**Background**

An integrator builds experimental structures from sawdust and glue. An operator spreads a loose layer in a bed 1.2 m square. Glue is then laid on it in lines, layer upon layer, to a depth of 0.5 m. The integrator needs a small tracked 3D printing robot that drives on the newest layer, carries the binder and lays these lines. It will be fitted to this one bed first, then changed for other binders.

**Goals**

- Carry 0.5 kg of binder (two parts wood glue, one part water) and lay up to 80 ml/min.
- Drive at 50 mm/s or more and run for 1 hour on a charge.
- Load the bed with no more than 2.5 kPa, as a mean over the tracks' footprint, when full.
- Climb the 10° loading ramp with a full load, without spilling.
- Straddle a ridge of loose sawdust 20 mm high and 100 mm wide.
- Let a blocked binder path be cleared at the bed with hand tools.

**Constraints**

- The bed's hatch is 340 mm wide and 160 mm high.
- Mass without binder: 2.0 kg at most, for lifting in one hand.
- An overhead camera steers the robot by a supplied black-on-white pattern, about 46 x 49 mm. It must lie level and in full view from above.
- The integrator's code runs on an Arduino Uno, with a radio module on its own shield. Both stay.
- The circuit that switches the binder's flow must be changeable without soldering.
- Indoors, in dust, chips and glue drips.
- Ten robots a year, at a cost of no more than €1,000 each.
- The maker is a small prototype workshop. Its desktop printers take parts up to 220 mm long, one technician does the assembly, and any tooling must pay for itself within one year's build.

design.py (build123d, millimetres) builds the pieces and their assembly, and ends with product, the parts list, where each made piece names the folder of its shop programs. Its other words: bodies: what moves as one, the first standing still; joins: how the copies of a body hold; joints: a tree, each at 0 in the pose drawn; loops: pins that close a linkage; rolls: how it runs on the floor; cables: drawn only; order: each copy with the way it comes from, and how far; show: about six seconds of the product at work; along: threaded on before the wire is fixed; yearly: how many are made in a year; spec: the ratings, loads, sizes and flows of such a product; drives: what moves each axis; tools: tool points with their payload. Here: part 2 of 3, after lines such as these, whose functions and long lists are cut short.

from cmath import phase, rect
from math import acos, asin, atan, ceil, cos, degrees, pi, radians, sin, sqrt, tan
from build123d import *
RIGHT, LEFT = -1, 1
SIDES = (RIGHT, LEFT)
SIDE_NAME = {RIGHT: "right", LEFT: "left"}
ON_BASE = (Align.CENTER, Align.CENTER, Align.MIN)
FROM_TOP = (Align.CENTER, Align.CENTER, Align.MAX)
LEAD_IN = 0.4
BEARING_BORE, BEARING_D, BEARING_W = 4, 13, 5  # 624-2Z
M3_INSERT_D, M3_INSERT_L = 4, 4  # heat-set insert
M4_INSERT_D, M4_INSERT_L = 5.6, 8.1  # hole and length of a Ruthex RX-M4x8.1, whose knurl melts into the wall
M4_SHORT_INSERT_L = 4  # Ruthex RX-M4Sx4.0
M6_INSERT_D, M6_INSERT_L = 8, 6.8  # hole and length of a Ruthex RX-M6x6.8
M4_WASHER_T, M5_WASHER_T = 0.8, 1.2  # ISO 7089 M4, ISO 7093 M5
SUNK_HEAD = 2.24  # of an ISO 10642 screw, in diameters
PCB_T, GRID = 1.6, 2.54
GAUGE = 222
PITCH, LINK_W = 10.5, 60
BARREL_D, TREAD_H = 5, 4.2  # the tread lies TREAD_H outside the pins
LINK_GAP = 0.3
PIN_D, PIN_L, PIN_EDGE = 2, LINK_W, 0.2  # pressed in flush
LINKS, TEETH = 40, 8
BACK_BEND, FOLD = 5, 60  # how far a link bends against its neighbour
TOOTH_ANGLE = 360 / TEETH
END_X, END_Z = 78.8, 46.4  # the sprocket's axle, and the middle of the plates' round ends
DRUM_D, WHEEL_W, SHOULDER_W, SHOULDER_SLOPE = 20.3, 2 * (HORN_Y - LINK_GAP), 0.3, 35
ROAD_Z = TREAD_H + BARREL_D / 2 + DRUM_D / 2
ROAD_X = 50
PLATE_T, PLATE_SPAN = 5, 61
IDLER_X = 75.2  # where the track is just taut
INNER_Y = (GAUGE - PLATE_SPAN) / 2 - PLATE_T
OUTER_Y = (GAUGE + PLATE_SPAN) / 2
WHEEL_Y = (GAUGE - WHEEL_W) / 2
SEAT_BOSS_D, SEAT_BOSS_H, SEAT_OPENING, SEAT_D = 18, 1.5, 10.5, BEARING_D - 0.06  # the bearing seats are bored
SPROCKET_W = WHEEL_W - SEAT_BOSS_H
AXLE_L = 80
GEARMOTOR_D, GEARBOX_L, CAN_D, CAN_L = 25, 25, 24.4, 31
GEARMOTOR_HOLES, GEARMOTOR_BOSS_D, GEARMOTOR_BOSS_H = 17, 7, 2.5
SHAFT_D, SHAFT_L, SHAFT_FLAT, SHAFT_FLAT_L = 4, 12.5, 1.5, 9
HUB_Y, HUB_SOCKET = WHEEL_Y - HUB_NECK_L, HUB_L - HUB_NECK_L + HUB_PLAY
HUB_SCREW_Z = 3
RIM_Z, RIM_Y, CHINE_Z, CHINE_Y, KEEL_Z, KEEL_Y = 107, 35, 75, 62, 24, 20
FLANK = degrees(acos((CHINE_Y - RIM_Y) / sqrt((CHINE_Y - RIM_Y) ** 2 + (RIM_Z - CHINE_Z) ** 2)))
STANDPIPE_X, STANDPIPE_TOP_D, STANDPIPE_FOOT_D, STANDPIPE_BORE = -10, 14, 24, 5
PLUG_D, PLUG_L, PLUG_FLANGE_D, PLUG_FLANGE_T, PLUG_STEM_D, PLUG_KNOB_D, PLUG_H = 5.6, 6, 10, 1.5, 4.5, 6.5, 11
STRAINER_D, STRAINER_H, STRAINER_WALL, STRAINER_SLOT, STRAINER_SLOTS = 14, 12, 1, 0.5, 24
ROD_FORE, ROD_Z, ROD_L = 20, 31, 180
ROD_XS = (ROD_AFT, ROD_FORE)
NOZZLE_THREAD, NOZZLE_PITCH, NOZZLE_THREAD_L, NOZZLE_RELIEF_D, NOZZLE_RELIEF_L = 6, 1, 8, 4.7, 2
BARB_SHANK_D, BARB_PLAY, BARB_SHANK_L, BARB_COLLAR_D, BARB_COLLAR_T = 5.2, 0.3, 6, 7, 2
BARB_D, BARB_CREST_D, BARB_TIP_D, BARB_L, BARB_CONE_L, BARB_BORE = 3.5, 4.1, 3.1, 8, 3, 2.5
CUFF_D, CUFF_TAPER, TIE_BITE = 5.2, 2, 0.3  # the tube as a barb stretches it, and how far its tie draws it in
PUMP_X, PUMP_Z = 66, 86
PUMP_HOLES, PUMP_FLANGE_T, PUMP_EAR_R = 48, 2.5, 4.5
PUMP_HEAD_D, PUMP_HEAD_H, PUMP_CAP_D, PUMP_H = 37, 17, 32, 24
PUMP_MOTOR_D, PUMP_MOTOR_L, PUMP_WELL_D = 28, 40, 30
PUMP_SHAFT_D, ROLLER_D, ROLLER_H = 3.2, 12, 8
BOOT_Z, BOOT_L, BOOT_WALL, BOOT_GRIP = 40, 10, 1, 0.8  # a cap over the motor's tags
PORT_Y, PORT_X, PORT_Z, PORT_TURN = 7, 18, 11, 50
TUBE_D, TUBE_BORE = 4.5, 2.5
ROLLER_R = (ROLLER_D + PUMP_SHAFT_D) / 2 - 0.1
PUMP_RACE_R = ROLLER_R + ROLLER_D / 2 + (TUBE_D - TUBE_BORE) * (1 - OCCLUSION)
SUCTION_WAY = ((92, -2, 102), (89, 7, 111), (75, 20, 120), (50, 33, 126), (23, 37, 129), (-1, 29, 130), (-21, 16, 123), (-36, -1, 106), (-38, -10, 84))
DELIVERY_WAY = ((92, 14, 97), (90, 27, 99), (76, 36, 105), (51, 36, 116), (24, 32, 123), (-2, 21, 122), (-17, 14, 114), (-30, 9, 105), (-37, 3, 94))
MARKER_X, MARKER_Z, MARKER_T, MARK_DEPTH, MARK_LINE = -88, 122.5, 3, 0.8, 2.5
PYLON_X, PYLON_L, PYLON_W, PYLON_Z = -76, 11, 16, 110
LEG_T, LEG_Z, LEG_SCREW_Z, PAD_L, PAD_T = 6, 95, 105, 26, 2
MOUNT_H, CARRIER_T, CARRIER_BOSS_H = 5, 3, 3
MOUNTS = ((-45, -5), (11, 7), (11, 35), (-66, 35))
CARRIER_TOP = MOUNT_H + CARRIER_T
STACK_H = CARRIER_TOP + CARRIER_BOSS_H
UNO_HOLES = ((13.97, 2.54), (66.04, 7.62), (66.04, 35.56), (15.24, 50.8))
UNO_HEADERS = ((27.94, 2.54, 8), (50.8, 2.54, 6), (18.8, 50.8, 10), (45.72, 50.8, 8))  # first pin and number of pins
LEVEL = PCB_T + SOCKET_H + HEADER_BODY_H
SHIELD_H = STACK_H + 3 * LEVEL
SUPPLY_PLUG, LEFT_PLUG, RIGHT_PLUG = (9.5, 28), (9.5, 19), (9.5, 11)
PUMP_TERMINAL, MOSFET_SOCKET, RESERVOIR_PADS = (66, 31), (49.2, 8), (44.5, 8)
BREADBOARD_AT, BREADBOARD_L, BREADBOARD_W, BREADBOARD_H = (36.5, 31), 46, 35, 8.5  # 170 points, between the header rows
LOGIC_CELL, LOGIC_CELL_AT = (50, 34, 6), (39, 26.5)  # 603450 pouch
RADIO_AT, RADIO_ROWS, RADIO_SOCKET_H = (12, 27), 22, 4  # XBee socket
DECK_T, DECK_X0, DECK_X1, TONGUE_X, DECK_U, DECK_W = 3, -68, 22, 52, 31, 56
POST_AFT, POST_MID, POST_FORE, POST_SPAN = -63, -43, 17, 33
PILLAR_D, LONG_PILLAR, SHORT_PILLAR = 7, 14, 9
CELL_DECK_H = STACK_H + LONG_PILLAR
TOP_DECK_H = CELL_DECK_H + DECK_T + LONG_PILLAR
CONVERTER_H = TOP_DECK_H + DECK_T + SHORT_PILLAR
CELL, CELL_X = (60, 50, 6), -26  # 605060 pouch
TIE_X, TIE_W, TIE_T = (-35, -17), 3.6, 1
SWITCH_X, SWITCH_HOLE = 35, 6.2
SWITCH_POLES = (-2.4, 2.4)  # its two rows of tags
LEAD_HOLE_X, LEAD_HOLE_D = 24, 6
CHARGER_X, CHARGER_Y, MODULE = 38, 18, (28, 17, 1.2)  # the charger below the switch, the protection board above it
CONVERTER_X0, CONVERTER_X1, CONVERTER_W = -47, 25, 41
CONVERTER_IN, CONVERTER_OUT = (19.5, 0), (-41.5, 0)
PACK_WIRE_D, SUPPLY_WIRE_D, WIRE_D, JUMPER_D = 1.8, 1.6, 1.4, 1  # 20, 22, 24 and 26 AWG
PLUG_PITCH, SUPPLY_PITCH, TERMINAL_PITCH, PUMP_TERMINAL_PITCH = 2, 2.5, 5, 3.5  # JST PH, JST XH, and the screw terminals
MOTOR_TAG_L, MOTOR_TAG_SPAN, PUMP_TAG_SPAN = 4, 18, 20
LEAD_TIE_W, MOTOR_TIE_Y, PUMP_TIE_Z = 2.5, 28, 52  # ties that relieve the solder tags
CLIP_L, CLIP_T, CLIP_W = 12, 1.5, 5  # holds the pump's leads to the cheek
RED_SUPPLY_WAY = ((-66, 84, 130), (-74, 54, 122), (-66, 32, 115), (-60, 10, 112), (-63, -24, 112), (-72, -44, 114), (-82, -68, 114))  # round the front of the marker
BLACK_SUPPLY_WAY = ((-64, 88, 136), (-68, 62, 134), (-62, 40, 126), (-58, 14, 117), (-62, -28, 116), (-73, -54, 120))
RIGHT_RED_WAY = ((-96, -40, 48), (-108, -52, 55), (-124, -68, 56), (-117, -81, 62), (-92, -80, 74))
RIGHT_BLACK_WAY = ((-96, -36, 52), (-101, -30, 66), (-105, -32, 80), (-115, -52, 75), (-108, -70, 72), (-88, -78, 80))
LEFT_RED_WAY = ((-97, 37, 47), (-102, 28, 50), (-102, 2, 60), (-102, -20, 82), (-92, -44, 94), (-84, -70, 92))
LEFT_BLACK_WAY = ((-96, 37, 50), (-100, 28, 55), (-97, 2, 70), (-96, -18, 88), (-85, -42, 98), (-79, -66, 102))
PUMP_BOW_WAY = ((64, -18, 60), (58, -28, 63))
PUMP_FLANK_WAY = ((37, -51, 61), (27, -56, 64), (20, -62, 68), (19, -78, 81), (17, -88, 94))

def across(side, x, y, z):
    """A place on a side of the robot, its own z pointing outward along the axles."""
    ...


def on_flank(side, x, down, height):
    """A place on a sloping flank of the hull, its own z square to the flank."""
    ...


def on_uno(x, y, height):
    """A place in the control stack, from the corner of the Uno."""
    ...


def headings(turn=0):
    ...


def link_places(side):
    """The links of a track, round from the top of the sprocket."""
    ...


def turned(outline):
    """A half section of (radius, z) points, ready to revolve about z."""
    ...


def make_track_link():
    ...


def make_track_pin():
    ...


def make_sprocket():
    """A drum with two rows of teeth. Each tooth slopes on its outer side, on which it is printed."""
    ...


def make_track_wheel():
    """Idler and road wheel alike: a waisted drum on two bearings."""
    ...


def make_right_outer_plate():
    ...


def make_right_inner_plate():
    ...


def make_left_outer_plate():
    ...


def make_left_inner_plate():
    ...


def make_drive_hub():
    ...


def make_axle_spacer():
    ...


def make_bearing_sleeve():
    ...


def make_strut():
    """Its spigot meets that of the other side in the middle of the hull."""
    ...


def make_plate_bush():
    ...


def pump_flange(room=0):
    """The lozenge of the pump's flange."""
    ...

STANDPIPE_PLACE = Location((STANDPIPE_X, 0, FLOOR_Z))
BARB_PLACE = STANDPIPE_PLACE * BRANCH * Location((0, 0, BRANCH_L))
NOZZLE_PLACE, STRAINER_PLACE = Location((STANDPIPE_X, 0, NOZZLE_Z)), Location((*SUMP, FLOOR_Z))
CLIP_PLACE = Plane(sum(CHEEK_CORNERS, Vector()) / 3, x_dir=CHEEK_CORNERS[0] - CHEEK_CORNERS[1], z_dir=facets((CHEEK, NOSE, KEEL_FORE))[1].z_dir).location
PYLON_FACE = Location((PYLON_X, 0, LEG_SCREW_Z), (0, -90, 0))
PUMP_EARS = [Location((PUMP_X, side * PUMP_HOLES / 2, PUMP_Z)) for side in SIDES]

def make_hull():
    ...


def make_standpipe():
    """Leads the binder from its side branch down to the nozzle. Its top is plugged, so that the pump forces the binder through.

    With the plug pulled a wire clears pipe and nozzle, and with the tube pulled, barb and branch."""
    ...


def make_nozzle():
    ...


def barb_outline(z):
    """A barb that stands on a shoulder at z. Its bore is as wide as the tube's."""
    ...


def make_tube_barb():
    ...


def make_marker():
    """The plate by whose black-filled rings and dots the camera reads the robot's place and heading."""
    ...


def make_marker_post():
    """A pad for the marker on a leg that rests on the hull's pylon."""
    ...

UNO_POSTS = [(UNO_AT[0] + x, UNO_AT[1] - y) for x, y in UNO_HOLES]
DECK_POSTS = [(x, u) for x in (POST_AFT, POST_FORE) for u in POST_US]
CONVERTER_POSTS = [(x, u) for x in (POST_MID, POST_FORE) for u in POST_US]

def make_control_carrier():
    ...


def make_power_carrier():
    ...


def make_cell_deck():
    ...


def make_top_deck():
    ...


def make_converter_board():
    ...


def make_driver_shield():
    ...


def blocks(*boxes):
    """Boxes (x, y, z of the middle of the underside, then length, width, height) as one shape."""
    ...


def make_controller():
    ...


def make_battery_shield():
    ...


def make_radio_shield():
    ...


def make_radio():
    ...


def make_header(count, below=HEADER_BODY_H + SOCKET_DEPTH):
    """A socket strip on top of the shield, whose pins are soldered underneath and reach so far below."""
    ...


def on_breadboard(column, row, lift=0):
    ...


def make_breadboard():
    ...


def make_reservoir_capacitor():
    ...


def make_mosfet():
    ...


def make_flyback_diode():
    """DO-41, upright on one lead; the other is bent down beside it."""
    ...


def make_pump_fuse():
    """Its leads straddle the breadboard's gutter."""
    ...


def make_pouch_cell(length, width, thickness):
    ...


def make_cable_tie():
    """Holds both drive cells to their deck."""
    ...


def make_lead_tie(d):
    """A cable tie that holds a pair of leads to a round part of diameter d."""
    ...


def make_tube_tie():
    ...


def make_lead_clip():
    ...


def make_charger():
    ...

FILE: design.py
def make_protection_board():
    top = MODULE[2]
    return blocks((0, 0, 0, *MODULE), *[(x, 3, top, 5, 6, 1.2) for x in (2, 9)], *[(x, -4, top, 3, 3, 1.2) for x in (3, 9)])


def make_switch():
    """Its lever throws along its own x, the way of its two rows of tags."""
    with BuildPart() as switch:
        add(blocks((0, 0, -13, 13, 12.5, 10), *[(x, y, -18, 0.8, 2, 5) for x in (-4.7, 0, 4.7) for y in SWITCH_POLES]))
        with Locations((0, 0, -3)):
            Cylinder(3, 8, align=ON_BASE)
        with Locations((0, 0, 4)):
            Cone(1.3, 1.6, 10, align=ON_BASE)
    return switch.part


def make_gearmotor():
    with BuildPart() as motor:
        Cylinder(GEARMOTOR_D / 2, GEARBOX_L, align=FROM_TOP)
        Cylinder(CAN_D / 2, GEARBOX_L + CAN_L, align=FROM_TOP)
        Cylinder(3.2, GEARBOX_L + CAN_L + 2, align=FROM_TOP)
        Cylinder(GEARMOTOR_BOSS_D / 2, GEARMOTOR_BOSS_H, align=ON_BASE)
        add(blocks(*[(0, way * MOTOR_TAG_SPAN / 2, -GEARBOX_L - CAN_L - MOTOR_TAG_L, 2.5, 0.5, MOTOR_TAG_L) for way in (1, -1)]))
        with Locations((0, 0, GEARMOTOR_BOSS_H)):
            Cylinder(SHAFT_D / 2 + 0.02, 10, align=FROM_TOP, mode=Mode.SUBTRACT)
        with GridLocations(0, GEARMOTOR_HOLES, 1, 2):
            Cylinder(1.5, 6, align=FROM_TOP, mode=Mode.SUBTRACT)
    return motor.part


def make_gearmotor_shaft():
    with BuildPart() as shaft:
        with Locations((0, 0, SHAFT_L)):
            Cylinder(SHAFT_D / 2 - 0.01, SHAFT_L + 10 - GEARMOTOR_BOSS_H, align=FROM_TOP)
        with Locations((0, SHAFT_FLAT, SHAFT_L)):
            Box(SHAFT_D, SHAFT_D, SHAFT_FLAT_L, align=(Align.CENTER, Align.MIN, Align.MAX), mode=Mode.SUBTRACT)
    return shaft.part


def make_pump_motor():
    with BuildPart() as motor:
        Cylinder(PUMP_MOTOR_D / 2, PUMP_MOTOR_L, align=FROM_TOP)
        fillet(motor.edges().sort_by(Axis.Z)[0], 1.5)
        Cylinder(5, PUMP_MOTOR_L + 3, align=FROM_TOP)
        add(blocks(*[(way * PUMP_TAG_SPAN / 2, 0, -PUMP_MOTOR_L - MOTOR_TAG_L, 0.5, 2.8, MOTOR_TAG_L) for way in (1, -1)]))
        Cylinder(PUMP_SHAFT_D / 2 + 0.03, 8, align=FROM_TOP, mode=Mode.SUBTRACT)
    return motor.part


def make_pump_head():
    with BuildPart() as head:
        extrude(pump_flange(), amount=PUMP_FLANGE_T, dir=(0, 0, 1))
        Cylinder(PUMP_HEAD_D / 2, PUMP_HEAD_H, align=ON_BASE)
        Cylinder(PUMP_CAP_D / 2, PUMP_H, align=ON_BASE)
        fillet(head.edges().sort_by(Axis.Z)[-1], 2.5)
        add(blocks(*[(PORT_X - 5, side * PORT_Y, PUMP_FLANGE_T, 10, 9, PUMP_HEAD_H - PUMP_FLANGE_T - 1) for side in SIDES]))  # ports
        add(blocks(*[(0, side * PUMP_HEAD_D / 2, PUMP_FLANGE_T, 7, 3, 11) for side in SIDES]))  # clips of the cover
        with Locations((0, 0, PUMP_FLANGE_T)):
            Cylinder(PUMP_RACE_R, PUMP_HEAD_H - PUMP_FLANGE_T - 0.5, align=ON_BASE, mode=Mode.SUBTRACT)
        Cylinder(PUMP_SHAFT_D / 2 + 0.03, PUMP_H, align=ON_BASE, mode=Mode.SUBTRACT)
        with Locations(*[(PORT_X, side * PORT_Y, PORT_Z) for side in SIDES]):
            Cylinder(TUBE_D / 2, PORT_X, rotation=(0, 90, 0), mode=Mode.SUBTRACT)
        with GridLocations(0, PUMP_HOLES, 1, 2):
            Cylinder(1.6, PUMP_FLANGE_T, align=ON_BASE, mode=Mode.SUBTRACT)
    return head.part


def make_pump_rotor():
    with BuildPart() as rotor:
        with Locations((0, 0, -8)):
            Cylinder(PUMP_SHAFT_D / 2, PUMP_H + 8, align=ON_BASE)
        with Locations((0, 0, PORT_Z - ROLLER_H / 2)):
            Cylinder(ROLLER_D - 1, 2, align=FROM_TOP)
            with PolarLocations(ROLLER_R, 3, start_angle=180):
                Cylinder(ROLLER_D / 2, ROLLER_H, align=ON_BASE)
    return rotor.part


def make_motor_cap():
    """Covers the tags of the pump's motor; the leads leave upward through its slit."""
    r = (PUMP_MOTOR_D - BOOT_GRIP) / 2
    with BuildPart() as cap:
        Cylinder(r + BOOT_WALL, BOOT_L, align=ON_BASE)
        fillet(cap.edges().sort_by(Axis.Z)[0], BOOT_WALL)
        with Locations((0, 0, BOOT_WALL)):
            Cylinder(r, BOOT_L, align=ON_BASE, mode=Mode.SUBTRACT)
            with Locations((0, -r, 0)):
                Box(3 * WIRE_D, 4 * BOOT_WALL, BOOT_L, align=ON_BASE, mode=Mode.SUBTRACT)
    return cap.part


def make_standpipe_plug():
    """Its flange stops on the pipe's rim, and two fingers pull it by the knob."""
    with BuildPart() as plug:
        Cylinder(PLUG_D / 2, PLUG_L, align=FROM_TOP)
        chamfer(plug.edges().sort_by(Axis.Z)[0], 2 * LEAD_IN)
        Cylinder(PLUG_FLANGE_D / 2, PLUG_FLANGE_T, align=ON_BASE)
        Cylinder(PLUG_STEM_D / 2, PLUG_H, align=ON_BASE)
        with Locations((0, 0, PLUG_H)):
            Cylinder(PLUG_KNOB_D / 2, PLUG_KNOB_D / 2, align=FROM_TOP)
        fillet(plug.edges().filter_by(GeomType.CIRCLE).group_by(Axis.Z)[-1], 1)
    return plug.part


def make_strainer():
    """Its slots are a fifth as wide as the narrowest bore behind them."""
    r, inside = STRAINER_D / 2, STRAINER_D / 2 - STRAINER_WALL
    with BuildPart() as strainer:
        revolve(turned([(0, 0), (r, 0), (r, STRAINER_H), *barb_outline(STRAINER_H), (BARB_BORE / 2, STRAINER_H - STRAINER_WALL),
                        (inside, STRAINER_H - STRAINER_WALL), (inside, STRAINER_WALL), (0, STRAINER_WALL)]), Axis.Z)
        with Locations((0, 0, STRAINER_H / 2)):
            with PolarLocations(r, STRAINER_SLOTS):
                Box(3 * STRAINER_WALL, STRAINER_SLOT, STRAINER_H - 3 * STRAINER_WALL, mode=Mode.SUBTRACT)
    return strainer.part


def make_tube():
    """One length of silicone tube: from the strainer, round the pump's rollers, to the barb. Both ends are stretched over their barbs."""
    z, r, cuff_l = PUMP_Z + PORT_Z, PUMP_RACE_R - TUBE_D / 2, BARB_L + CUFF_TAPER
    ends = (STRAINER_PLACE * Pos(0, 0, STRAINER_H), BARB_PLACE * Pos(0, 0, BARB_COLLAR_T))
    foot, tip = [Plane(end).offset(cuff_l) for end in ends]
    near, far = [(PUMP_X + PORT_X, side * PORT_Y, z) for side in SIDES]
    turn = radians(PORT_TURN)
    race = [(PUMP_X + r * cos(turn), side * r * sin(turn), z) for side in SIDES]
    rise, fall = foot.offset(CUFF_TAPER).origin, tip.offset(CUFF_TAPER).origin
    runs = [
        Line(foot.offset(-CUFF_TAPER / 2).origin, rise),
        Spline(rise, *reversed(SUCTION_WAY), near, tangents=(foot.z_dir, (-1, 0, 0)), tangent_scalars=(1, 1)),
        Spline(near, race[0], tangents=((-1, 0, 0), (-sin(turn), -cos(turn), 0)), tangent_scalars=(1, 1)),
        ThreePointArc(race[0], (PUMP_X - r, 0, z), race[1]),
        Spline(race[1], far, tangents=((sin(turn), -cos(turn), 0), (1, 0, 0)), tangent_scalars=(1, 1)),
        Spline(far, *DELIVERY_WAY, fall, tangents=((1, 0, 0), -tip.z_dir), tangent_scalars=(1, 1)),
        Line(fall, tip.offset(-CUFF_TAPER / 2).origin)]
    with BuildPart() as cuff:
        revolve(turned([(BARB_D / 2, 0), (CUFF_D / 2, 0), (CUFF_D / 2, BARB_L), (TUBE_D / 2 - LINK_GAP, cuff_l), (TUBE_BORE / 2 + LINK_GAP, cuff_l), (BARB_D / 2, BARB_L)]), Axis.Z)
    with BuildPart() as tube:
        with BuildSketch(foot.offset(-CUFF_TAPER / 2)):
            Circle(TUBE_D / 2)
            Circle(TUBE_BORE / 2, mode=Mode.SUBTRACT)
        sweep(path=Wire([run.edge() for run in runs]))
        with Locations(*ends):
            add(cuff.part)
    return tube.part


# ---- Standard parts ----

def make_ring(bore, outside, length):
    with BuildPart() as ring:
        Cylinder(outside / 2, length, align=ON_BASE)
        Hole(bore / 2)
    return ring.part


def make_insert(thread, outside, length):
    with BuildPart() as insert:
        Cylinder(outside / 2, length, align=FROM_TOP)
        Hole(thread / 2)
    return insert.part


def make_screw(d, length, head_d, head_h, key, crown=0.3):
    with BuildPart() as screw:
        Cylinder(head_d / 2, head_h, align=ON_BASE)
        fillet(screw.edges().sort_by(Axis.Z)[-1], crown)
        Cylinder(d / 2, length, align=FROM_TOP)
        with BuildSketch(Plane.XY.offset(head_h)):
            RegularPolygon(key / 2, 6, major_radius=False)
        extrude(amount=-0.6 * head_h, mode=Mode.SUBTRACT)
    return screw.part


def make_m3_screw(length):
    return make_screw(3, length, 5.5, 3, 2.5)


def make_countersunk_screw(d, length, key):
    head = d * SUNK_HEAD / 2
    with BuildPart() as screw:
        revolve(turned([(0, 0), (0, -length), (d / 2, -length), (d / 2, d / 2 - head), (head, 0)]), Axis.Z)
        with BuildSketch():
            RegularPolygon(key / 2, 6, major_radius=False)
        extrude(amount=-0.4 * d, mode=Mode.SUBTRACT)
    return screw.part


def make_stud(d, length):
    with BuildPart() as stud:
        Cylinder(d / 2, length, align=FROM_TOP)
    return stud.part


def make_nut(d, flats, height, collar=0):
    with BuildPart() as nut:
        with BuildSketch():
            RegularPolygon(flats / 2, 6, major_radius=False)
        extrude(amount=height)
        Cylinder(flats / 2 - 0.2, height + collar, align=ON_BASE)
        Hole(d / 2)
    return nut.part


# ---- Places ----

FLIP = Rot(180, 0, 0)
CORNER_AXLES, MIDDLE_AXLE = ((IDLER_X, END_Z), (-ROAD_X, ROAD_Z), (ROAD_X, ROAD_Z)), (0, ROAD_Z)
AXLES = (*CORNER_AXLES, MIDDLE_AXLE)
WHEELS = ("idler", "rear road wheel", "front road wheel", "middle road wheel")
SET_SCREW_L = 4


def on_axles(y, axles=AXLES):
    return [across(side, x, y, z) for side in SIDES for x, z in axles]


def on_drives(y):
    return [across(side, -END_X, y, END_Z) for side in SIDES]


def on_rods(y):
    return [across(side, x, y, ROD_Z) for side in SIDES for x in ROD_XS]


def on_mounts(height):
    return [on_flank(side, x, u, height) for side in SIDES for x, u in MOUNTS]


def on_posts(posts, height):
    return [on_flank(LEFT, x, u, height) for x, u in posts]


MOTOR_TIES = {side: across(side, -END_X, MOTOR_TIE_Y, END_Z) * Rot(0, 0, 90) for side in SIDES}
PUMP_TIE = Location((PUMP_X, 0, PUMP_TIE_Z), (0, 0, 180))
BEARING_PLACES = on_axles(WHEEL_Y) + on_axles(WHEEL_Y + WHEEL_W - BEARING_W) + on_drives(OUTER_Y - SEAT_BOSS_H)

if __name__ == "__main__":
    link, pin, sprocket, wheel = make_track_link(), make_track_pin(), make_sprocket(), make_track_wheel()
    hub, spacer, bearing_sleeve, strut = make_drive_hub(), make_axle_spacer(), make_bearing_sleeve(), make_strut()
    gearmotor, gearmotor_shaft = make_gearmotor(), make_gearmotor_shaft()
    inner_ring, outer_ring = make_ring(BEARING_BORE, 6.9, BEARING_W), make_ring(7.4, BEARING_D, BEARING_W)
    axle_bolt, axle_washer, axle_nut = make_screw(4, AXLE_L, 7, 4, 3), make_ring(4.3, 9, M4_WASHER_T), make_nut(4, 7, 3.2, 1.8)
    rod, rod_washer, rod_nut = make_stud(5, ROD_L), make_ring(5.3, 15, M5_WASHER_T), make_nut(5, 8, 4.7, 1.5)
    motor_screw, set_screw, sprocket_screw = make_countersunk_screw(3, 10, 2), make_stud(3, SET_SCREW_L), make_screw(4, 20, 7, 4, 3)
    bush, middle_axle = make_plate_bush(), make_stud(4, AXLE_L)
    insert, sprocket_insert, axle_insert = make_insert(3, M3_INSERT_D, M3_INSERT_L), make_insert(4, M4_INSERT_D, M4_INSERT_L), make_insert(4, M4_INSERT_D, M4_SHORT_INSERT_L)
    pump_screw, screw, converter_screw, deck_screw, long_screw = make_m3_screw(6), make_m3_screw(8), make_m3_screw(16), make_m3_screw(40), make_m3_screw(50)
    nut, motor_tie = make_nut(3, 5.5, 2.4), make_lead_tie(CAN_D)
    long_pillar, short_pillar = make_ring(3.2, PILLAR_D, LONG_PILLAR), make_ring(3.2, PILLAR_D, SHORT_PILLAR)
    cell, tie, eight_pins = make_pouch_cell(*CELL), make_cable_tie(), make_header(8)
    pump = Location((PUMP_X, 0, PUMP_Z))
    assembly = Compound(children=[
        Location() * make_hull(),  # Hull-1
        NOZZLE_PLACE * make_nozzle(),  # Nozzle-1
        NOZZLE_PLACE * FLIP * make_insert(NOZZLE_THREAD, M6_INSERT_D, M6_INSERT_L),  # Nozzle insert-1
        STANDPIPE_PLACE * make_standpipe(),  # Standpipe-1
        Location((STANDPIPE_X, 0, RIM_Z)) * make_standpipe_plug(),  # Standpipe plug-1
        BARB_PLACE * make_tube_barb(),  # Tube barb-1
        BARB_PLACE * Pos(0, 0, BARB_COLLAR_T + (BARB_L - BARB_CONE_L) / 2) * make_tube_tie(),  # Tube tie-1
        STRAINER_PLACE * make_strainer(),  # Strainer-1
        pump * make_pump_motor(),  # Pump motor-1
        pump * make_pump_head(),  # Pump head-1
        pump * make_pump_rotor(),  # Pump rotor-1
        Location((PUMP_X, 0, BOOT_Z)) * make_motor_cap(),  # Motor cap-1
        Location() * make_tube(),  # Tube-1
        Location((MARKER_X, 0, MARKER_Z)) * make_marker(),  # Marker-1
        Location((PYLON_X, 0, PYLON_Z)) * make_marker_post(),  # Marker post-1
        *[across(RIGHT, x, ROD_L / 2, ROD_Z) * rod for x in ROD_XS],  # Cross rod
        *[place * strut for place in on_rods(0)],  # Strut
        *[place * bush for place in on_rods(INNER_Y)],  # Plate bush
        *[place * rod_washer for place in on_rods(INNER_Y + PLATE_T)],  # Rod washer
        *[place * rod_nut for place in on_rods(INNER_Y + PLATE_T + M5_WASHER_T)],  # Rod nut
        across(RIGHT, 0, INNER_Y, 0) * make_right_inner_plate(),  # Right inner plate-1
        across(LEFT, 0, INNER_Y, 0) * make_left_inner_plate(),  # Left inner plate-1
        across(RIGHT, 0, OUTER_Y, 0) * make_right_outer_plate(),  # Right outer plate-1
        across(LEFT, 0, OUTER_Y, 0) * make_left_outer_plate(),  # Left outer plate-1
        *[place * gearmotor for place in on_drives(INNER_Y)],  # Gearmotor
        *[place * gearmotor_shaft for place in on_drives(INNER_Y)],  # Gearmotor shaft
        *[place * Pos(0, way * GEARMOTOR_HOLES / 2) * motor_screw for place in on_drives(INNER_Y + PLATE_T) for way in (1, -1)],  # Motor screw
        *[place * hub for place in on_drives(HUB_Y)],  # Drive hub
        *[place * Location((0, SHAFT_FLAT + SET_SCREW_L, HUB_SCREW_Z), (-90, 0, 0)) * set_screw for place in on_drives(HUB_Y)],  # Set screw
        *[place * sprocket for place in on_drives(WHEEL_Y)],  # Sprocket
        *[place * sprocket_insert for place in on_drives(WHEEL_Y + SPROCKET_W)],  # Sprocket insert
        *[place * sprocket_screw for place in on_drives(OUTER_Y - SEAT_BOSS_H + BEARING_W)],  # Sprocket screw
        *[place * wheel for place in on_axles(WHEEL_Y)],  # Track wheel
        *[place * inner_ring for place in BEARING_PLACES],  # Bearing inner ring
        *[place * outer_ring for place in BEARING_PLACES],  # Bearing outer ring
        *[place * bearing_sleeve for place in on_axles(WHEEL_Y + BEARING_W)],  # Bearing sleeve
        *[place * spacer for place in on_axles(INNER_Y + PLATE_T)],  # Axle spacer
        *[place * FLIP * spacer for place in on_axles(OUTER_Y)],  # Axle spacer
        *[place * spacer for place in on_drives(WHEEL_Y + SPROCKET_W)],  # Axle spacer
        *[place * axle_bolt for place in on_axles(OUTER_Y + PLATE_T + M4_WASHER_T, CORNER_AXLES)],  # Axle bolt
        *[place * middle_axle for place in on_axles(OUTER_Y + M4_SHORT_INSERT_L, [MIDDLE_AXLE])],  # Middle axle
        *[place * FLIP * axle_insert for place in on_axles(OUTER_Y, [MIDDLE_AXLE])],  # Axle insert
        *[place * FLIP * axle_washer for place in on_axles(INNER_Y)],  # Axle washer
        *[place * axle_washer for place in on_axles(OUTER_Y + PLATE_T, CORNER_AXLES)],  # Axle washer
        *[place * FLIP * axle_nut for place in on_axles(INNER_Y - M4_WASHER_T)],  # Axle nut
        *[place * link for side in SIDES for place in link_places(side)],  # Track link
        *[place * pin for side in SIDES for place in link_places(side)],  # Track pin
        *[place * insert for place in [*on_mounts(MOUNT_H), *PUMP_EARS, PYLON_FACE]],  # Insert
        *[on_flank(RIGHT, x, u, STACK_H) * insert for x, u in UNO_POSTS[:3]],  # Insert
        *[place * insert for place in on_posts(DECK_POSTS, STACK_H)],  # Insert
        *[place * screw for place in on_mounts(CARRIER_TOP)],  # Screw
        *[place * Pos(0, 0, PUMP_FLANGE_T) * pump_screw for place in PUMP_EARS],  # Pump screw
        PYLON_FACE * Pos(0, 0, LEG_T) * make_m3_screw(12),  # Marker screw-1
        *[on_uno(x, y, STACK_H + PCB_T) * screw for x, y in UNO_HOLES[:3]],  # Screw
        on_flank(RIGHT, 0, 0, MOUNT_H) * make_control_carrier(),  # Control carrier-1
        on_uno(0, 0, STACK_H) * make_controller(),  # Controller-1
        on_uno(0, 0, STACK_H + LEVEL) * make_battery_shield(),  # Battery shield-1
        on_uno(*LOGIC_CELL_AT, STACK_H + LEVEL + PCB_T) * make_pouch_cell(*LOGIC_CELL),  # Logic cell-1
        on_uno(0, 0, STACK_H + 2 * LEVEL) * make_radio_shield(),  # Radio shield-1
        on_uno(*RADIO_AT, STACK_H + 2 * LEVEL + PCB_T + RADIO_SOCKET_H) * make_radio(),  # Radio-1
        on_uno(0, 0, SHIELD_H) * make_driver_shield(),  # Driver shield-1
        *[on_uno(x, y, SHIELD_H) * eight_pins for x, y, count in UNO_HEADERS if count == 8],  # Header 8
        on_uno(*UNO_HEADERS[1][:2], SHIELD_H) * make_header(6),  # Header 6-1
        on_uno(*UNO_HEADERS[2][:2], SHIELD_H) * make_header(10),  # Header 10-1
        on_uno(*MOSFET_SOCKET, SHIELD_H) * make_header(4, PCB_T),  # Header 4-1
        on_uno(*BREADBOARD_AT, SHIELD_H + PCB_T) * make_breadboard(),  # Breadboard-1
        on_breadboard(9, -4) * make_reservoir_capacitor(),  # Reservoir capacitor-1
        on_breadboard(14, -4) * make_mosfet(),  # Pump MOSFET-1
        on_breadboard(15, -2) * make_flyback_diode(),  # Flyback diode-1
        on_breadboard(16, 1) * make_pump_fuse(),  # Pump fuse-1
        on_flank(LEFT, 0, 0, MOUNT_H) * make_power_carrier(),  # Power carrier-1
        *[place * long_pillar for height in (STACK_H, CELL_DECK_H + DECK_T) for place in on_posts(DECK_POSTS, height)],  # Long pillar
        *[place * short_pillar for place in on_posts(CONVERTER_POSTS, TOP_DECK_H + DECK_T)],  # Short pillar
        on_flank(LEFT, 0, DECK_U, CELL_DECK_H) * make_cell_deck(),  # Cell deck-1
        on_flank(LEFT, 0, DECK_U, TOP_DECK_H) * make_top_deck(),  # Top deck-1
        on_flank(LEFT, 0, DECK_U, CONVERTER_H) * make_converter_board(),  # Converter board-1
        *[on_flank(LEFT, CELL_X, DECK_U, height) * cell for height in (CELL_DECK_H - CELL[2], CELL_DECK_H + DECK_T)],  # Drive cell
        *[on_flank(LEFT, x, DECK_U, CELL_DECK_H + DECK_T / 2) * tie for x in TIE_X],  # Cable tie
        on_flank(LEFT, CHARGER_X, DECK_U + CHARGER_Y, CELL_DECK_H + DECK_T) * make_charger(),  # Charger-1
        on_flank(LEFT, CHARGER_X, DECK_U - CHARGER_Y, CELL_DECK_H + DECK_T) * make_protection_board(),  # Protection board-1
        on_flank(LEFT, SWITCH_X, DECK_U, CELL_DECK_H + DECK_T) * Rot(0, 0, 90) * make_switch(),  # Main switch-1
        on_flank(LEFT, SWITCH_X, DECK_U, CELL_DECK_H + DECK_T) * make_nut(6, 10, 3.2),  # Switch nut-1
        *[place * deck_screw for place in on_posts(DECK_POSTS[:2], TOP_DECK_H + DECK_T)],  # Deck screw
        *[place * long_screw for place in on_posts(CONVERTER_POSTS[2:], CONVERTER_H + PCB_T)],  # Stack screw
        *[place * converter_screw for place in on_posts(CONVERTER_POSTS[:2], CONVERTER_H + PCB_T)],  # Converter screw
        *[place * FLIP * nut for place in on_posts(CONVERTER_POSTS[:2], TOP_DECK_H)],  # Converter nut
        *[place * motor_tie for place in MOTOR_TIES.values()],  # Motor tie
        PUMP_TIE * make_lead_tie(PUMP_MOTOR_D),  # Pump tie-1
        CLIP_PLACE * make_lead_clip(),  # Lead clip-1
    ])


# ---- Product ----

def copies(name, *numbers):
    return [f"{name}-{n}" for n in numbers]


def made(folder, material, finish):
    return {"folder": folder, "material": material, "finish": finish}


def bought(name, finish, material, grams):
    return {"bought": name, "finish": finish, "material": material, "grams": grams}


def insert_unit(d, pitch, length, grams):
    return {**bought(f"knurled brass heat-set insert M{d} x {length}", "brass", "brass", grams),
            "threads": [{"male": False, "d": d, "pitch": pitch, "from": [0, 0, 0], "to": [0, 0, -length]}]}


def point(place):
    return [round(v, 3) for v in place.position]


WHITE, NATURAL, BLACK, NAVY = "#f1ede2 plastic", "#ead9d6 plastic", "#1d1d20 plastic", "#10202e plastic"
GEARMOTOR = "brushed gear motor 25D, 12 V, 172:1, 43 rpm, 0.5 N m, 1.8 A stalled, with suppression capacitor"
PUMP = "peristaltic pump 12 V 5 W, 100 ml/min, brushed motor with suppression capacitor"

pieces = {
    "Hull": made("hull", "PETG", NATURAL),
    "Standpipe": made("standpipe", "PETG", NATURAL),
    # The nozzle's thread is sealed with PTFE tape
    "Nozzle": {**made("nozzle", "brass C360", "brass"), "threads": [{"male": True, "d": NOZZLE_THREAD, "pitch": NOZZLE_PITCH, "from": [0, 0, NOZZLE_THREAD_L], "to": [0, 0, NOZZLE_RELIEF_L]}]},
    "Tube barb": made("tube_barb", "brass C360", "brass"),
    "Marker": {**made("marker", "acrylic", "white plastic"), "inside": "black paint"},
    "Marker post": made("marker_post", "PETG", WHITE),
    "Strut": made("strut", "aluminium 6061-T6", "black paint"),
    "Plate bush": made("plate_bush", "aluminium 6061-T6", "aluminium"),
    "Right inner plate": made("right_inner_plate", "PETG", BLACK),
    "Left inner plate": made("left_inner_plate", "PETG", BLACK),
    "Right outer plate": made("right_outer_plate", "PETG", BLACK),
    "Left outer plate": made("left_outer_plate", "PETG", BLACK),
    "Drive hub": made("drive_hub", "brass C360", "brass"),
    "Sprocket": made("sprocket", "PETG", BLACK),
    "Track wheel": made("track_wheel", "PETG", BLACK),
    "Bearing sleeve": made("bearing_sleeve", "aluminium 6061-T6", "aluminium"),
    "Axle spacer": made("axle_spacer", "aluminium 6061-T6", "aluminium"),
    "Track link": made("track_link", "PETG", WHITE),
    "Control carrier": made("control_carrier", "PETG", BLACK),
    "Power carrier": made("power_carrier", "PETG", BLACK),
    "Cell deck": made("cell_deck", "acrylic", BLACK),
    "Top deck": made("top_deck", "acrylic", BLACK),
    "Driver shield": made("driver_shield", "FR4", "#d9822b plastic"),
    "Converter board": made("converter_board", "FR4", "#1c3f66 plastic"),
    "Gearmotor": {**bought(GEARMOTOR, "zinc steel", "steel", 86), "threads": [{"male": False, "d": 3, "pitch": 0.5, "from": [0, way * GEARMOTOR_HOLES / 2, 0], "to": [0, way * GEARMOTOR_HOLES / 2, -6]} for way in (1, -1)]},
    "Gearmotor shaft": bought(GEARMOTOR, "steel", "steel", 2),
    "Pump motor": bought(PUMP, "#55524f paint", "steel", 68),
    "Pump head": bought(PUMP, "black plastic", "acetal (POM)", 17),
    "Pump rotor": bought(PUMP, "steel", "acetal (POM)", 8),
    "Tube": {"bought": "silicone tube 2.5 x 4.5", "finish": "#e6dcd6 plastic", "material": "silicone", "tube": TUBE_D},
    "Standpipe plug": bought(f"flanged silicone pull plug {PLUG_D} x {PLUG_L}", "#e6dcd6 plastic", "silicone", 0.6),
    "Strainer": bought(f"suction strainer {STRAINER_D} mm, stainless steel, {STRAINER_SLOT} mm slots, with hose barb", "stainless steel", "stainless steel 304", 6),
    "Motor cap": bought(f"rubber end cap {PUMP_MOTOR_D} x {BOOT_L}, with lead slit", "black rubber", "rubber", 2),
    "Track pin": bought(f"knurled hinge pin {PIN_D} x {PIN_L}, stainless steel", "stainless steel", "stainless steel 304", 1.5),
    "Controller": bought("Arduino Uno R3 controller board, 5 V", NAVY, "FR4", 25),
    "Battery shield": bought("lithium-polymer battery shield with charger, cell protection and on/off slide switch, 5 V 0.5 A", NAVY, "FR4", 18),
    "Logic cell": bought("lithium-polymer cell 603450, 3.7 V 1 Ah, with protection and thermistor", "aluminium", "aluminium", 21),
    "Radio shield": bought("XBee radio shield", NAVY, "FR4", 18),
    "Radio": bought("XBee radio module, 3.3 V, with antenna lead", "#1c3f66 plastic", "FR4", 4),
    "Header 4": bought("socket header 1 x 4, 2.54 mm", "black plastic", "brass", 0.4),
    **{f"Header {count}": bought(f"stacking socket header 1 x {count}, 2.54 mm", "black plastic", "brass", count / 10) for count in (6, 8, 10)},
    "Breadboard": bought("self-adhesive solderless mini breadboard, 170 points", "#e9e2da plastic", "ABS", 13),
    "Reservoir capacitor": bought("electrolytic capacitor 1000 uF 25 V, 10 x 20", "#1f5fae plastic", "aluminium", 2.5),
    "Pump MOSFET": bought("MOSFET IRLZ44N, 55 V, TO-220", "black plastic", "copper", 2),
    "Flyback diode": bought("Schottky diode 1N5819, 40 V 1 A, DO-41", "black plastic", "copper", 0.3),
    "Pump fuse": bought("resettable fuse 0.5 A, 60 V, radial leads", "#d6a92b plastic", "FR4", 0.6),
    "Drive cell": bought("lithium-polymer cell 605060, 3.7 V 2 Ah, 5C discharge, with thermistor", "aluminium", "aluminium", 38),
    "Protection board": bought("protection board for two lithium cells in series, 10 A, with balancer", "#1d2733 plastic", "FR4", 2),
    "Charger": bought("USB-C charger board for two lithium cells in series, 8.4 V 1 A", "#1d2733 plastic", "FR4", 3),
    "Main switch": {**bought("toggle switch MTS-202, two poles of 30 V 5 A", "#2f62a8 plastic", "PA6", 5), "threads": [{"male": True, "d": 6, "pitch": 0.75, "from": [0, 0, 5], "to": [0, 0, -3]}]},
    "Switch nut": {"bought": "ISO4035 M6x0.75"},
    "Cable tie": bought("cable tie 3.6 x 200", "#e9e6e0 plastic", "PA6", 0.7),
    **{name: bought("cable tie 2.5 x 150", BLACK, "PA6", 0.3) for name in ("Motor tie", "Pump tie", "Tube tie")},
    "Lead clip": bought(f"self-adhesive cable clip {CLIP_L} x {CLIP_L}", "#e9e6e0 plastic", "PA6", 0.3),

    "Long pillar": bought("nylon spacer 7 x 3.2 x 14", "#e9e6e0 plastic", "PA6", 0.5),
    "Short pillar": bought("nylon spacer 7 x 3.2 x 9", "#e9e6e0 plastic", "PA6", 0.3),
    "Bearing inner ring": {"bought": "BEARING 624"},
    "Bearing outer ring": {"bought": "BEARING 624"},
    "Cross rod": {"bought": f"ROD M5x{ROD_L}"},
    "Rod washer": bought("large washer ISO 7093 M5, 5.3 x 15 x 1.2", "zinc steel", "steel", 1.5),
    "Rod nut": {"bought": "ISO7040 M5"},
    "Axle bolt": {"bought": f"ISO4762 M4x{AXLE_L}", "finish": "zinc steel"},
    "Middle axle": {"bought": f"ROD M4x{AXLE_L}", "finish": "blackened steel"},  # set in its insert with thread lock
    "Axle insert": insert_unit(4, 0.7, M4_SHORT_INSERT_L, 0.5),
    "Axle washer": {"bought": "ISO7089 M4", "finish": "blackened steel"},
    "Axle nut": {"bought": "ISO10511 M4"},
    "Motor screw": {"bought": "ISO10642 M3x10"},  # set with thread lock
    "Set screw": {"bought": f"ISO4026 M3x{SET_SCREW_L}"},  # set with thread lock
    "Sprocket screw": {"bought": "ISO4762 M4x20"},  # set with thread lock
    "Sprocket insert": insert_unit(4, 0.7, M4_INSERT_L, 1),
    "Nozzle insert": insert_unit(NOZZLE_THREAD, NOZZLE_PITCH, M6_INSERT_L, 1.6),
    "Insert": {"bought": f"INSERT M3x{M3_INSERT_L}"},
    "Screw": {"bought": "ISO4762 M3x8", "finish": "zinc steel"},
    "Pump screw": {"bought": "ISO4762 M3x6", "finish": "zinc steel"},
    "Marker screw": {"bought": "ISO4762 M3x12", "finish": "zinc steel"},
    "Deck screw": {"bought": "ISO4762 M3x40", "finish": "zinc steel"},
    "Stack screw": {"bought": "ISO4762 M3x50", "finish": "zinc steel"},
    "Converter screw": {"bought": "ISO4762 M3x16", "finish": "zinc steel"},
    "Converter nut": {"bought": "ISO4032 M3"},  # sealed with locking varnish
}

HEADERS = ["Header 8-1", "Header 8-2", "Header 6-1", "Header 10-1"]
ON_BREADBOARD = ["Reservoir capacitor-1", "Pump MOSFET-1", "Flyback diode-1", "Pump fuse-1"]
bodies = {"chassis": ["Hull-1"], "pump rotor": ["Pump rotor-1"]}
# The rollers run clockwise seen from above, from the strainer's port to the nozzle's; the motor's leads are poled for this
joints = [{"name": "pump", "type": "hinge", "on": "chassis", "moves": "pump rotor", "at": [PUMP_X, 0, PUMP_Z], "axis": [0, 0, -1]}]
drives = [{"joint": "pump", "by": ["Pump motor-1", "Pump rotor-1"], "rated": 0.03, "peak": 0.1, "speed": 1470}]
joins = [
    ["Standpipe-1", "Hull-1", "glue"], ["Tube barb-1", "Standpipe-1", "glue"], ["Marker-1", "Marker post-1", "glue"],
    ["Nozzle insert-1", "Standpipe-1", "press"], ["Standpipe plug-1", "Standpipe-1", "press"],
    ["Tube-1", "Tube barb-1", "press"], ["Tube-1", "Strainer-1", "press"], ["Strainer-1", "Hull-1", "rests"], ["Motor cap-1", "Pump motor-1", "press"],
    *[[c, "Hull-1", "press"] for c in copies("Insert", *range(1, 12))],
    *[[c, "Control carrier-1", "press"] for c in copies("Insert", 12, 13, 14)],
    *[[c, "Power carrier-1", "press"] for c in copies("Insert", 15, 16, 17, 18)],
    *[[f"Track pin-{n}", f"Track link-{n}", "press"] for n in range(1, 2 * LINKS + 1)],
    ["Battery shield-1", "Controller-1", "press"], ["Radio shield-1", "Battery shield-1", "press"], ["Radio-1", "Radio shield-1", "press"],
    *[[c, "Driver shield-1", "solder"] for c in [*HEADERS, "Header 4-1"]], *[[c, "Radio shield-1", "press"] for c in HEADERS],
    ["Logic cell-1", "Battery shield-1", "glue"], ["Breadboard-1", "Driver shield-1", "glue"],
    *[[c, "Breadboard-1", "press"] for c in ON_BREADBOARD],
    ["Charger-1", "Cell deck-1", "glue"], ["Protection board-1", "Cell deck-1", "glue"], ["Lead clip-1", "Hull-1", "glue"],
    *[[tie, c, "tie"] for tie in copies("Cable tie", 1, 2) for c in copies("Drive cell", 1, 2)],
    ["Motor tie-1", "Gearmotor-1", "tie"], ["Motor tie-2", "Gearmotor-2", "tie"], ["Pump tie-1", "Pump motor-1", "tie"], ["Tube tie-1", "Tube-1", "tie"],
]


def put(names, way, travel):
    return {"put": [names] if isinstance(names, str) else list(names), "from": [round(v, 4) for v in way], "travel": travel}


def bearing(n):
    return [f"Bearing inner ring-{n}", f"Bearing outer ring-{n}"]


def bends(turn=0):
    """The angle at each pin of a track, between its link and the one behind."""
    now = headings(turn)
    return [(now[k] - now[k - 1] + 180) % 360 - 180 for k in range(LINKS)]


BENDS = bends()
STROKE_TEETH = 3  # the seated link lies so many teeth behind the top of the sprocket
SEATED_LINK, LAST_LINK = LINKS - STROKE_TEETH, 16
loops = []
UP, DOWN, AFT = (0, 0, 1), (0, 0, -1), (-1, 0, 0)
NORMAL = {side: (0, side * sin(radians(FLANK)), cos(radians(FLANK))) for side in SIDES}
order = [
    {"put": ["Hull-1"]},
    put(copies("Insert", 1, 2, 3, 4), NORMAL[RIGHT], 10), put(copies("Insert", 5, 6, 7, 8), NORMAL[LEFT], 10),
    put(copies("Insert", 9, 10), UP, 30), put("Insert-11", AFT, 20),
    {"group": "standpipe", "steps": [
        {"put": ["Standpipe-1"]}, put("Nozzle insert-1", DOWN, 15), put("Standpipe plug-1", UP, 10), put("Tube barb-1", Plane(BARB_PLACE).z_dir, 20)]},
    put("@standpipe", UP, RIM_Z - KEEL_Z), put("Nozzle-1", DOWN, 25), put("Strainer-1", UP, RIM_Z - KEEL_Z),
    put(copies("Cross rod", 1, 2), (0, RIGHT, 0), ROD_L),
]
for k, side in enumerate(SIDES):
    n, name, out, inward = k + 1, SIDE_NAME[side], (0, side, 0), (0, -side, 0)
    inner_plate, outer_plate = f"{name.title()} inner plate-1", f"{name.title()} outer plate-1"
    pair, links = (2 * k + 1, 2 * k + 2), range(k * LINKS + 1, n * LINKS + 1)
    axles, corners = [range(k * count + 1, n * count + 1) for count in (len(AXLES), len(CORNER_AXLES))]
    outer, journal = 2 * len(AXLES), 4 * len(AXLES) + n  # numbers of the bearings and spacers at the outer plate
    bodies[f"{name} sprocket"] = [*[f"{c}-{n}" for c in ("Sprocket", "Gearmotor shaft", "Drive hub", "Set screw", "Sprocket insert", "Sprocket screw")], f"Axle spacer-{journal}", f"Bearing inner ring-{journal}"]
    joints.append({"name": f"{name} sprocket", "type": "hinge", "on": "chassis", "moves": f"{name} sprocket", "at": [-END_X, side * GAUGE / 2, END_Z], "axis": [0, 1, 0]})
    drives.append({"joint": f"{name} sprocket", "by": [f"Gearmotor-{n}", f"Gearmotor shaft-{n}"], "rated": 0.5, "peak": 0.7, "speed": 258})  # peak: at the bridge's current limit
    joins += [[f"Sprocket insert-{n}", f"Sprocket-{n}", "press"], [f"Axle insert-{n}", outer_plate, "press"], [f"Bearing outer ring-{journal}", outer_plate, "press"]]
    order += [
        put(copies("Strut", *pair), out, ROD_L / 2 + 5), put(copies("Plate bush", *pair), out, 25),
        {"group": f"{name} drive", "steps": [
            {"put": [inner_plate]}, put([f"Gearmotor-{n}", f"Gearmotor shaft-{n}"], inward, 20), put(copies("Motor screw", *pair), out, 15),
            put(f"Drive hub-{n}", out, 15), put(f"Set screw-{n}", (0, 0, -side), 10)]},
        put(f"@{name} drive", out, 80), put(copies("Rod washer", *pair), out, 12), put(copies("Rod nut", *pair), out, 12),
        {"group": f"{name} sprocket", "steps": [{"put": [f"Sprocket-{n}"]}, put(f"Sprocket insert-{n}", out, 10)]},
        *[{"group": f"bolt {c}", "steps": [{"put": [f"Axle bolt-{c}"]}, put(f"Axle washer-{outer + c}", inward, AXLE_L + 5)]} for c in corners]]
    # The running gear is built on its outer plate, which lies on the heads of the axles; then it slides onto the hub and into the inner plate
    gear = [
        {"put": [outer_plate]}, put(bearing(journal), inward, 10), put(f"Axle insert-{n}", inward, 10), put(f"Middle axle-{n}", inward, 10),
        *[put(bolt, out, AXLE_L + 5) for bolt in (*[f"@bolt {c}" for c in corners], f"Sprocket screw-{n}")],
        put(copies("Axle spacer", *[outer + a for a in axles], journal), inward, AXLE_L), put(f"@{name} sprocket", inward, 15)]
    for axle, what, (x, z) in zip(axles, WHEELS, AXLES):
        body, wheel, rings = f"{name} {what}", f"Track wheel-{axle}", copies("Bearing outer ring", axle, outer + axle)
        bodies[body] = [wheel, *rings]
        joints.append({"name": body, "type": "hinge", "on": "chassis", "moves": body, "at": [x, side * GAUGE / 2, z], "axis": [0, 1, 0]})
        joins += [[ring, wheel, "press"] for ring in rings]
        order.append({"group": body, "steps": [
            {"put": [wheel]}, put(bearing(axle), inward, 10), put(f"Bearing sleeve-{axle}", out, WHEEL_W), put(bearing(outer + axle), out, 10)]})
        gear.append(put(f"@{body}", inward, AXLE_L))
    gear.append(put(copies("Axle spacer", *axles), inward, 25))
    laid = list(zip(links, link_places(side)))
    for j in [(SEATED_LINK + step) % LINKS for step in range(LINKS)]:
        (number, place), bend, seated = laid[j], BENDS[j], j == SEATED_LINK
        bodies[f"{name} link {j + 1}"] = [f"Track link-{number}", f"Track pin-{number}"]
        behind, hinge = f"{name} link {(j - 1) % LINKS + 1}", {"at": point(place), "axis": [0, 1, 0]}
        joints.append({"name": f"{name} pin {j + 1}", "type": "hinge", "on": f"{name} sprocket" if seated else behind, "moves": f"{name} link {j + 1}", **hinge,
                       "range": [-TOOTH_ANGLE, 0] if seated else [round(-BACK_BEND - bend, 1), round(FOLD - bend, 1)], "limp": True})
        if seated:
            loops.append({"between": [behind, f"{name} link {j + 1}"], **hinge})
    for number, place in laid[LAST_LINK + 1:] + laid[:LAST_LINK]:
        gear.append(put(f"Track link-{number}", Plane(place).z_dir, 12))
    ahead = Plane(laid[LAST_LINK + 1][1])  # the closing link is hooked in on the idler
    gear += [
        {"put": [f"Track link-{laid[LAST_LINK][0]}"], "turn": {"at": point(ahead.location), "axis": [0, 1, 0], "angle": round(BENDS[LAST_LINK + 1], 2)},
         "path": [[round(v, 2) for v in move] for move in (ahead.x_dir * -(BARREL_D + 1), ahead.z_dir * 10)]},
        put(copies("Track pin", *links), inward, LINK_W + 5)]
    order += [
        {"group": f"{name} running gear", "steps": gear}, put(f"@{name} running gear", out, AXLE_L),
        put(copies("Axle washer", *axles), inward, 12), put(copies("Axle nut", *axles), inward, 12)]
order += [
    put(["Pump motor-1", "Pump head-1", "Pump rotor-1"], UP, 70), put(copies("Pump screw", 1, 2), UP, 30), put("Motor cap-1", DOWN, 15),
    {"put": ["Tube-1"], "in_place": "threaded"}, {"put": ["Tube tie-1"], "in_place": "tied"}, put("Lead clip-1", Plane(CLIP_PLACE).z_dir, 10),
    put("Marker post-1", UP, 30), put("Marker screw-1", AFT, 15), put("Marker-1", UP, 10),
    {"group": "control carrier", "steps": [{"put": ["Control carrier-1"]}, put(copies("Insert", 12, 13, 14), NORMAL[RIGHT], 10)]},
    *[put(names, NORMAL[RIGHT], 20) for names in (
        "@control carrier", copies("Screw", 1, 2, 3, 4), "Controller-1", copies("Screw", 9, 10, 11),
        "Battery shield-1", "Logic cell-1", "Radio shield-1", "Radio-1")],
    {"group": "driver", "steps": [
        {"put": ["Driver shield-1"]}, put([*HEADERS, "Header 4-1"], NORMAL[RIGHT], 15), put("Breadboard-1", NORMAL[RIGHT], 10), put(ON_BREADBOARD, NORMAL[RIGHT], 10)]},
    put("@driver", NORMAL[RIGHT], 20),
    {"group": "cells", "steps": [
        {"put": ["Cell deck-1"]}, put("Drive cell-1", [-v for v in NORMAL[LEFT]], 10), put("Drive cell-2", NORMAL[LEFT], 10),
        {"put": copies("Cable tie", 1, 2), "in_place": "tied"}, put(["Charger-1", "Protection board-1"], NORMAL[LEFT], 10),
        put("Main switch-1", [-v for v in NORMAL[LEFT]], 25), put("Switch nut-1", NORMAL[LEFT], 20)]},
    {"group": "converter", "steps": [
        {"put": ["Top deck-1"]}, put(copies("Short pillar", 1, 2, 3, 4), NORMAL[LEFT], 10), put("Converter board-1", NORMAL[LEFT], 10),
        put(copies("Converter screw", 1, 2), NORMAL[LEFT], 25), put(copies("Converter nut", 1, 2), [-v for v in NORMAL[LEFT]], 10)]},
    {"group": "power carrier", "steps": [{"put": ["Power carrier-1"]}, put(copies("Insert", 15, 16, 17, 18), NORMAL[LEFT], 10)]},
    *[put(names, NORMAL[LEFT], 55) for names in (
        "@power carrier", copies("Screw", 5, 6, 7, 8), copies("Long pillar", 1, 2, 3, 4), "@cells",
        copies("Long pillar", 5, 6, 7, 8), "@converter", copies("Deck screw", 1, 2), copies("Stack screw", 1, 2))],
    {"put": ["Motor tie-1", "Motor tie-2", "Pump tie-1"], "in_place": "tied"},
]


def lead(finish, *points, d=WIRE_D):
    """A wire on the chassis that runs smoothly through these points."""
    points = [Vector(p.position if isinstance(p, Location) else p) for p in points]
    ways = [(b - a).normalized() for a, b in zip(points[:1] + points, points[1:] + points[-1:])]
    return {"d": d, "finish": finish, "through": [["chassis", [round(v, 2) for v in p], [round(v, 3) for v in way]] for p, way in zip(points, ways)]}


def on_shield(x, y, lift=0):
    return on_uno(x, y, SHIELD_H + PCB_T + lift)


def on_converter(x, y, lift=0):
    return on_flank(LEFT, x, DECK_U + y, CONVERTER_H + PCB_T + lift)


def on_deck(x, y, lift=0):
    return on_flank(LEFT, x, DECK_U + y, CELL_DECK_H + DECK_T + lift)


def into_plug(plug, way, pitch=PLUG_PITCH):
    """The end of a wire in one pole of a plug on the driver shield."""
    x, y = plug[0], plug[1] + way * pitch / 2
    return on_shield(x - 7, y + way, 15), on_shield(x, y, 9), on_shield(x, y, 1)


def out_of_terminal(terminal, outward, way):
    """The end of a wire in one pole of a screw terminal on the converter."""
    x, y = terminal[0], terminal[1] + way * TERMINAL_PITCH / 2
    return on_converter(x, y, 3), on_converter(x + outward * 8, y, 3)


def under_tie(place, d, way):
    return [place * Pos(way * WIRE_D / 2, (d + WIRE_D) / 2, z) for z in (-LEAD_TIE_W, LEAD_TIE_W)]


def off_motor(side, way):
    """The start of a wire at a gearmotor's solder tag, and its way under the tie."""
    tag = Vector(-END_X, side * (INNER_Y - GEARBOX_L - CAN_L - MOTOR_TAG_L), END_Z + way * MOTOR_TAG_SPAN / 2)
    return tag, tag + (1 - CAN_D / 2, side * 1.5, -5 * way), *under_tie(MOTOR_TIES[side], CAN_D, -side * way)


def pump_lead(finish, way):
    """From a tag under the motor's cap, up under the tie and through the clip on the cheek, to the terminal."""
    x, y = PUMP_TERMINAL[0], PUMP_TERMINAL[1] + way * PUMP_TERMINAL_PITCH / 2
    tag = Vector(PUMP_X - way * PUMP_TAG_SPAN / 2, 0, PUMP_Z - PUMP_MOTOR_L - MOTOR_TAG_L + 1)
    slit = Vector(PUMP_X - way * WIRE_D / 2, -PUMP_MOTOR_D / 2, tag.Z + 1)
    clip = [CLIP_PLACE * Pos(along, way * WIRE_D / 2, CLIP_T + WIRE_D / 2) for along in (-CLIP_W, CLIP_W)]
    bow, flank = [[Vector(p) + Plane(CLIP_PLACE).y_dir * way * WIRE_D / 2 for p in route] for route in (PUMP_BOW_WAY, PUMP_FLANK_WAY)]
    return lead(finish, tag, tag + (4 * way, -PUMP_MOTOR_D / 4, 0), slit, *under_tie(PUMP_TIE, PUMP_MOTOR_D, way), *bow, *clip, *flank,
                on_shield(x + 9, y, -3), on_shield(x + 6, y, 3), on_shield(x, y, 3))


def pack_lead(finish, *points):
    """A lead of the cell pack, through places (x, y, lift) on the cell deck or through places of its own."""
    return lead(finish, *[p if isinstance(p, Location) else on_deck(*p) for p in points], d=PACK_WIRE_D)


def jumper(finish, start, end, lift):
    """An arch of wire from a pad or tie point to another; lift is its height above the breadboard."""
    up = Vector(NORMAL[RIGHT])
    level = on_breadboard(0, 0).position.dot(up)
    a, b = [p.position + up * (level + lift - p.position.dot(up)) for p in (start, end)]
    return lead(finish, start, a - up * lift / 2, (a + b) / 2, b - up * lift / 2, end, d=JUMPER_D)


RED_WIRE, BLACK_WIRE, WHITE_WIRE = "#b3201c plastic", "black plastic", "white plastic"
CELL_END, ON_PAD, SWITCH_TAG = CELL_X + CELL[0] / 2, MODULE[2] + PACK_WIRE_D / 2, -17
UPPER_CELL, LOWER_CELL = CELL[2] / 2, -DECK_T - CELL[2] / 2
PADS_X, DECK_EDGE = CHARGER_X - MODULE[0] / 2 + 2, -DECK_W / 2
PACK_PLUS, PACK_MINUS = (PADS_X, 3 - CHARGER_Y), (PADS_X, 7 - CHARGER_Y)  # the protection board's outlet
LOGIC_H, RADIO_H = STACK_H + LEVEL + PCB_T, STACK_H + 2 * LEVEL + PCB_T + RADIO_SOCKET_H

# Supply rails
#   7.4 V, 2 Ah, 10 A: two drive cells in series on one protection board, which balances them; both poles of the main switch side by side;
#     8 A fuse on the converter. One USB-C socket charges the whole pack, and its ground is the robot's ground.
#   12 V: from the converter (6 A switch) to J1 of the driver shield (3 A), over the stern. The main switch cuts every motor.
#     1.6 A at rated torque, 2 A with both bridges at their limit, and 2.8 A if the pump starts or stalls just then;
#     at 87 % efficiency, nearly empty cells (6.4 V) give 3.4 A, 4.3 A and 6 A for these.
#   5 V, 0.5 A: logic cell and battery shield, through the stacking headers to controller and radio. The shield's own switch turns it off.
# Loads
#   Right track motor: bridge U1, plug J2. Left track motor: bridge U2, plug J3. Each is limited to 0.8 A, which spares the gearing.
#   Pump motor, 0.4 A: terminal J4; on the breadboard its MOSFET, flyback diode and a 0.5 A resettable fuse that a stall (1.2 A) trips.
#     The breadboard gets 12 V from the reservoir's pads. The pins of its socket on the shield are gate, J4 minus, ground and J4 plus.
#   No brakes or encoders: the gearing holds the tracks, and the camera over the bed reads the marker.
cables = [
    lead(RED_WIRE, *out_of_terminal(CONVERTER_OUT, -1, -1), *RED_SUPPLY_WAY, *into_plug(SUPPLY_PLUG, -1, SUPPLY_PITCH), d=SUPPLY_WIRE_D),
    lead(BLACK_WIRE, *out_of_terminal(CONVERTER_OUT, -1, 1), *BLACK_SUPPLY_WAY, *into_plug(SUPPLY_PLUG, 1, SUPPLY_PITCH), d=SUPPLY_WIRE_D),
    lead(RED_WIRE, *off_motor(RIGHT, -1), *RIGHT_RED_WAY, *into_plug(RIGHT_PLUG, -1)),
    lead(BLACK_WIRE, *off_motor(RIGHT, 1), *RIGHT_BLACK_WAY, *into_plug(RIGHT_PLUG, 1)),
    lead(RED_WIRE, *off_motor(LEFT, -1), *LEFT_RED_WAY, *into_plug(LEFT_PLUG, -1)),
    lead(BLACK_WIRE, *off_motor(LEFT, 1), *LEFT_BLACK_WAY, *into_plug(LEFT_PLUG, 1)),
    pump_lead(RED_WIRE, 1), pump_lead(BLACK_WIRE, -1),
    # Both cells to the protection board, which joins them in series
    *[pack_lead(finish, (CELL_END, y, UPPER_CELL), (POST_FORE, y, UPPER_CELL), (PADS_X, y, ON_PAD)) for finish, y in ((RED_WIRE, -24), (BLACK_WIRE, -21.5))],
    *[pack_lead(finish, (CELL_END, y, LOWER_CELL), (POST_FORE, y - 2, LOWER_CELL), (x - 5, DECK_EDGE - 2, LOWER_CELL + 1), (x - 1, DECK_EDGE - 4, 0), (x, DECK_EDGE - 1, ON_PAD + 1), (x, DECK_EDGE + 3, ON_PAD))
      for finish, x, y in ((RED_WIRE, PADS_X + 5, -23), (BLACK_WIRE, PADS_X + 9, -20.5))],
    # Its outlet through the switch to the converter, and to the charger; each lead at the switch is soldered across both poles
    pack_lead(RED_WIRE, (*PACK_PLUS, ON_PAD), (LEAD_HOLE_X - 1, -10, 6), (LEAD_HOLE_X, -4, 6), (LEAD_HOLE_X, -1.2, 0), (LEAD_HOLE_X, -1.2, -10), (LEAD_HOLE_X + 3, -3.5, SWITCH_TAG),
              *[(SWITCH_X + pole, -4.7, SWITCH_TAG) for pole in SWITCH_POLES]),
    pack_lead(RED_WIRE, *out_of_terminal(CONVERTER_IN, 1, -1), on_converter(CONVERTER_X1 + 5, -2, -2), (LEAD_HOLE_X + 2, 1, 17), (LEAD_HOLE_X, 1.2, 0), (LEAD_HOLE_X, 1.2, -10),
              (LEAD_HOLE_X + 3, 0.5, SWITCH_TAG), *[(SWITCH_X + pole, 0, SWITCH_TAG) for pole in SWITCH_POLES]),
    pack_lead(BLACK_WIRE, *out_of_terminal(CONVERTER_IN, 1, 1), on_converter(CONVERTER_X1 + 7, 0, -2), (PADS_X + 1, -8, 16), (PACK_MINUS[0] + 2, PACK_MINUS[1], 6), (PACK_MINUS[0] + 2, PACK_MINUS[1], ON_PAD)),
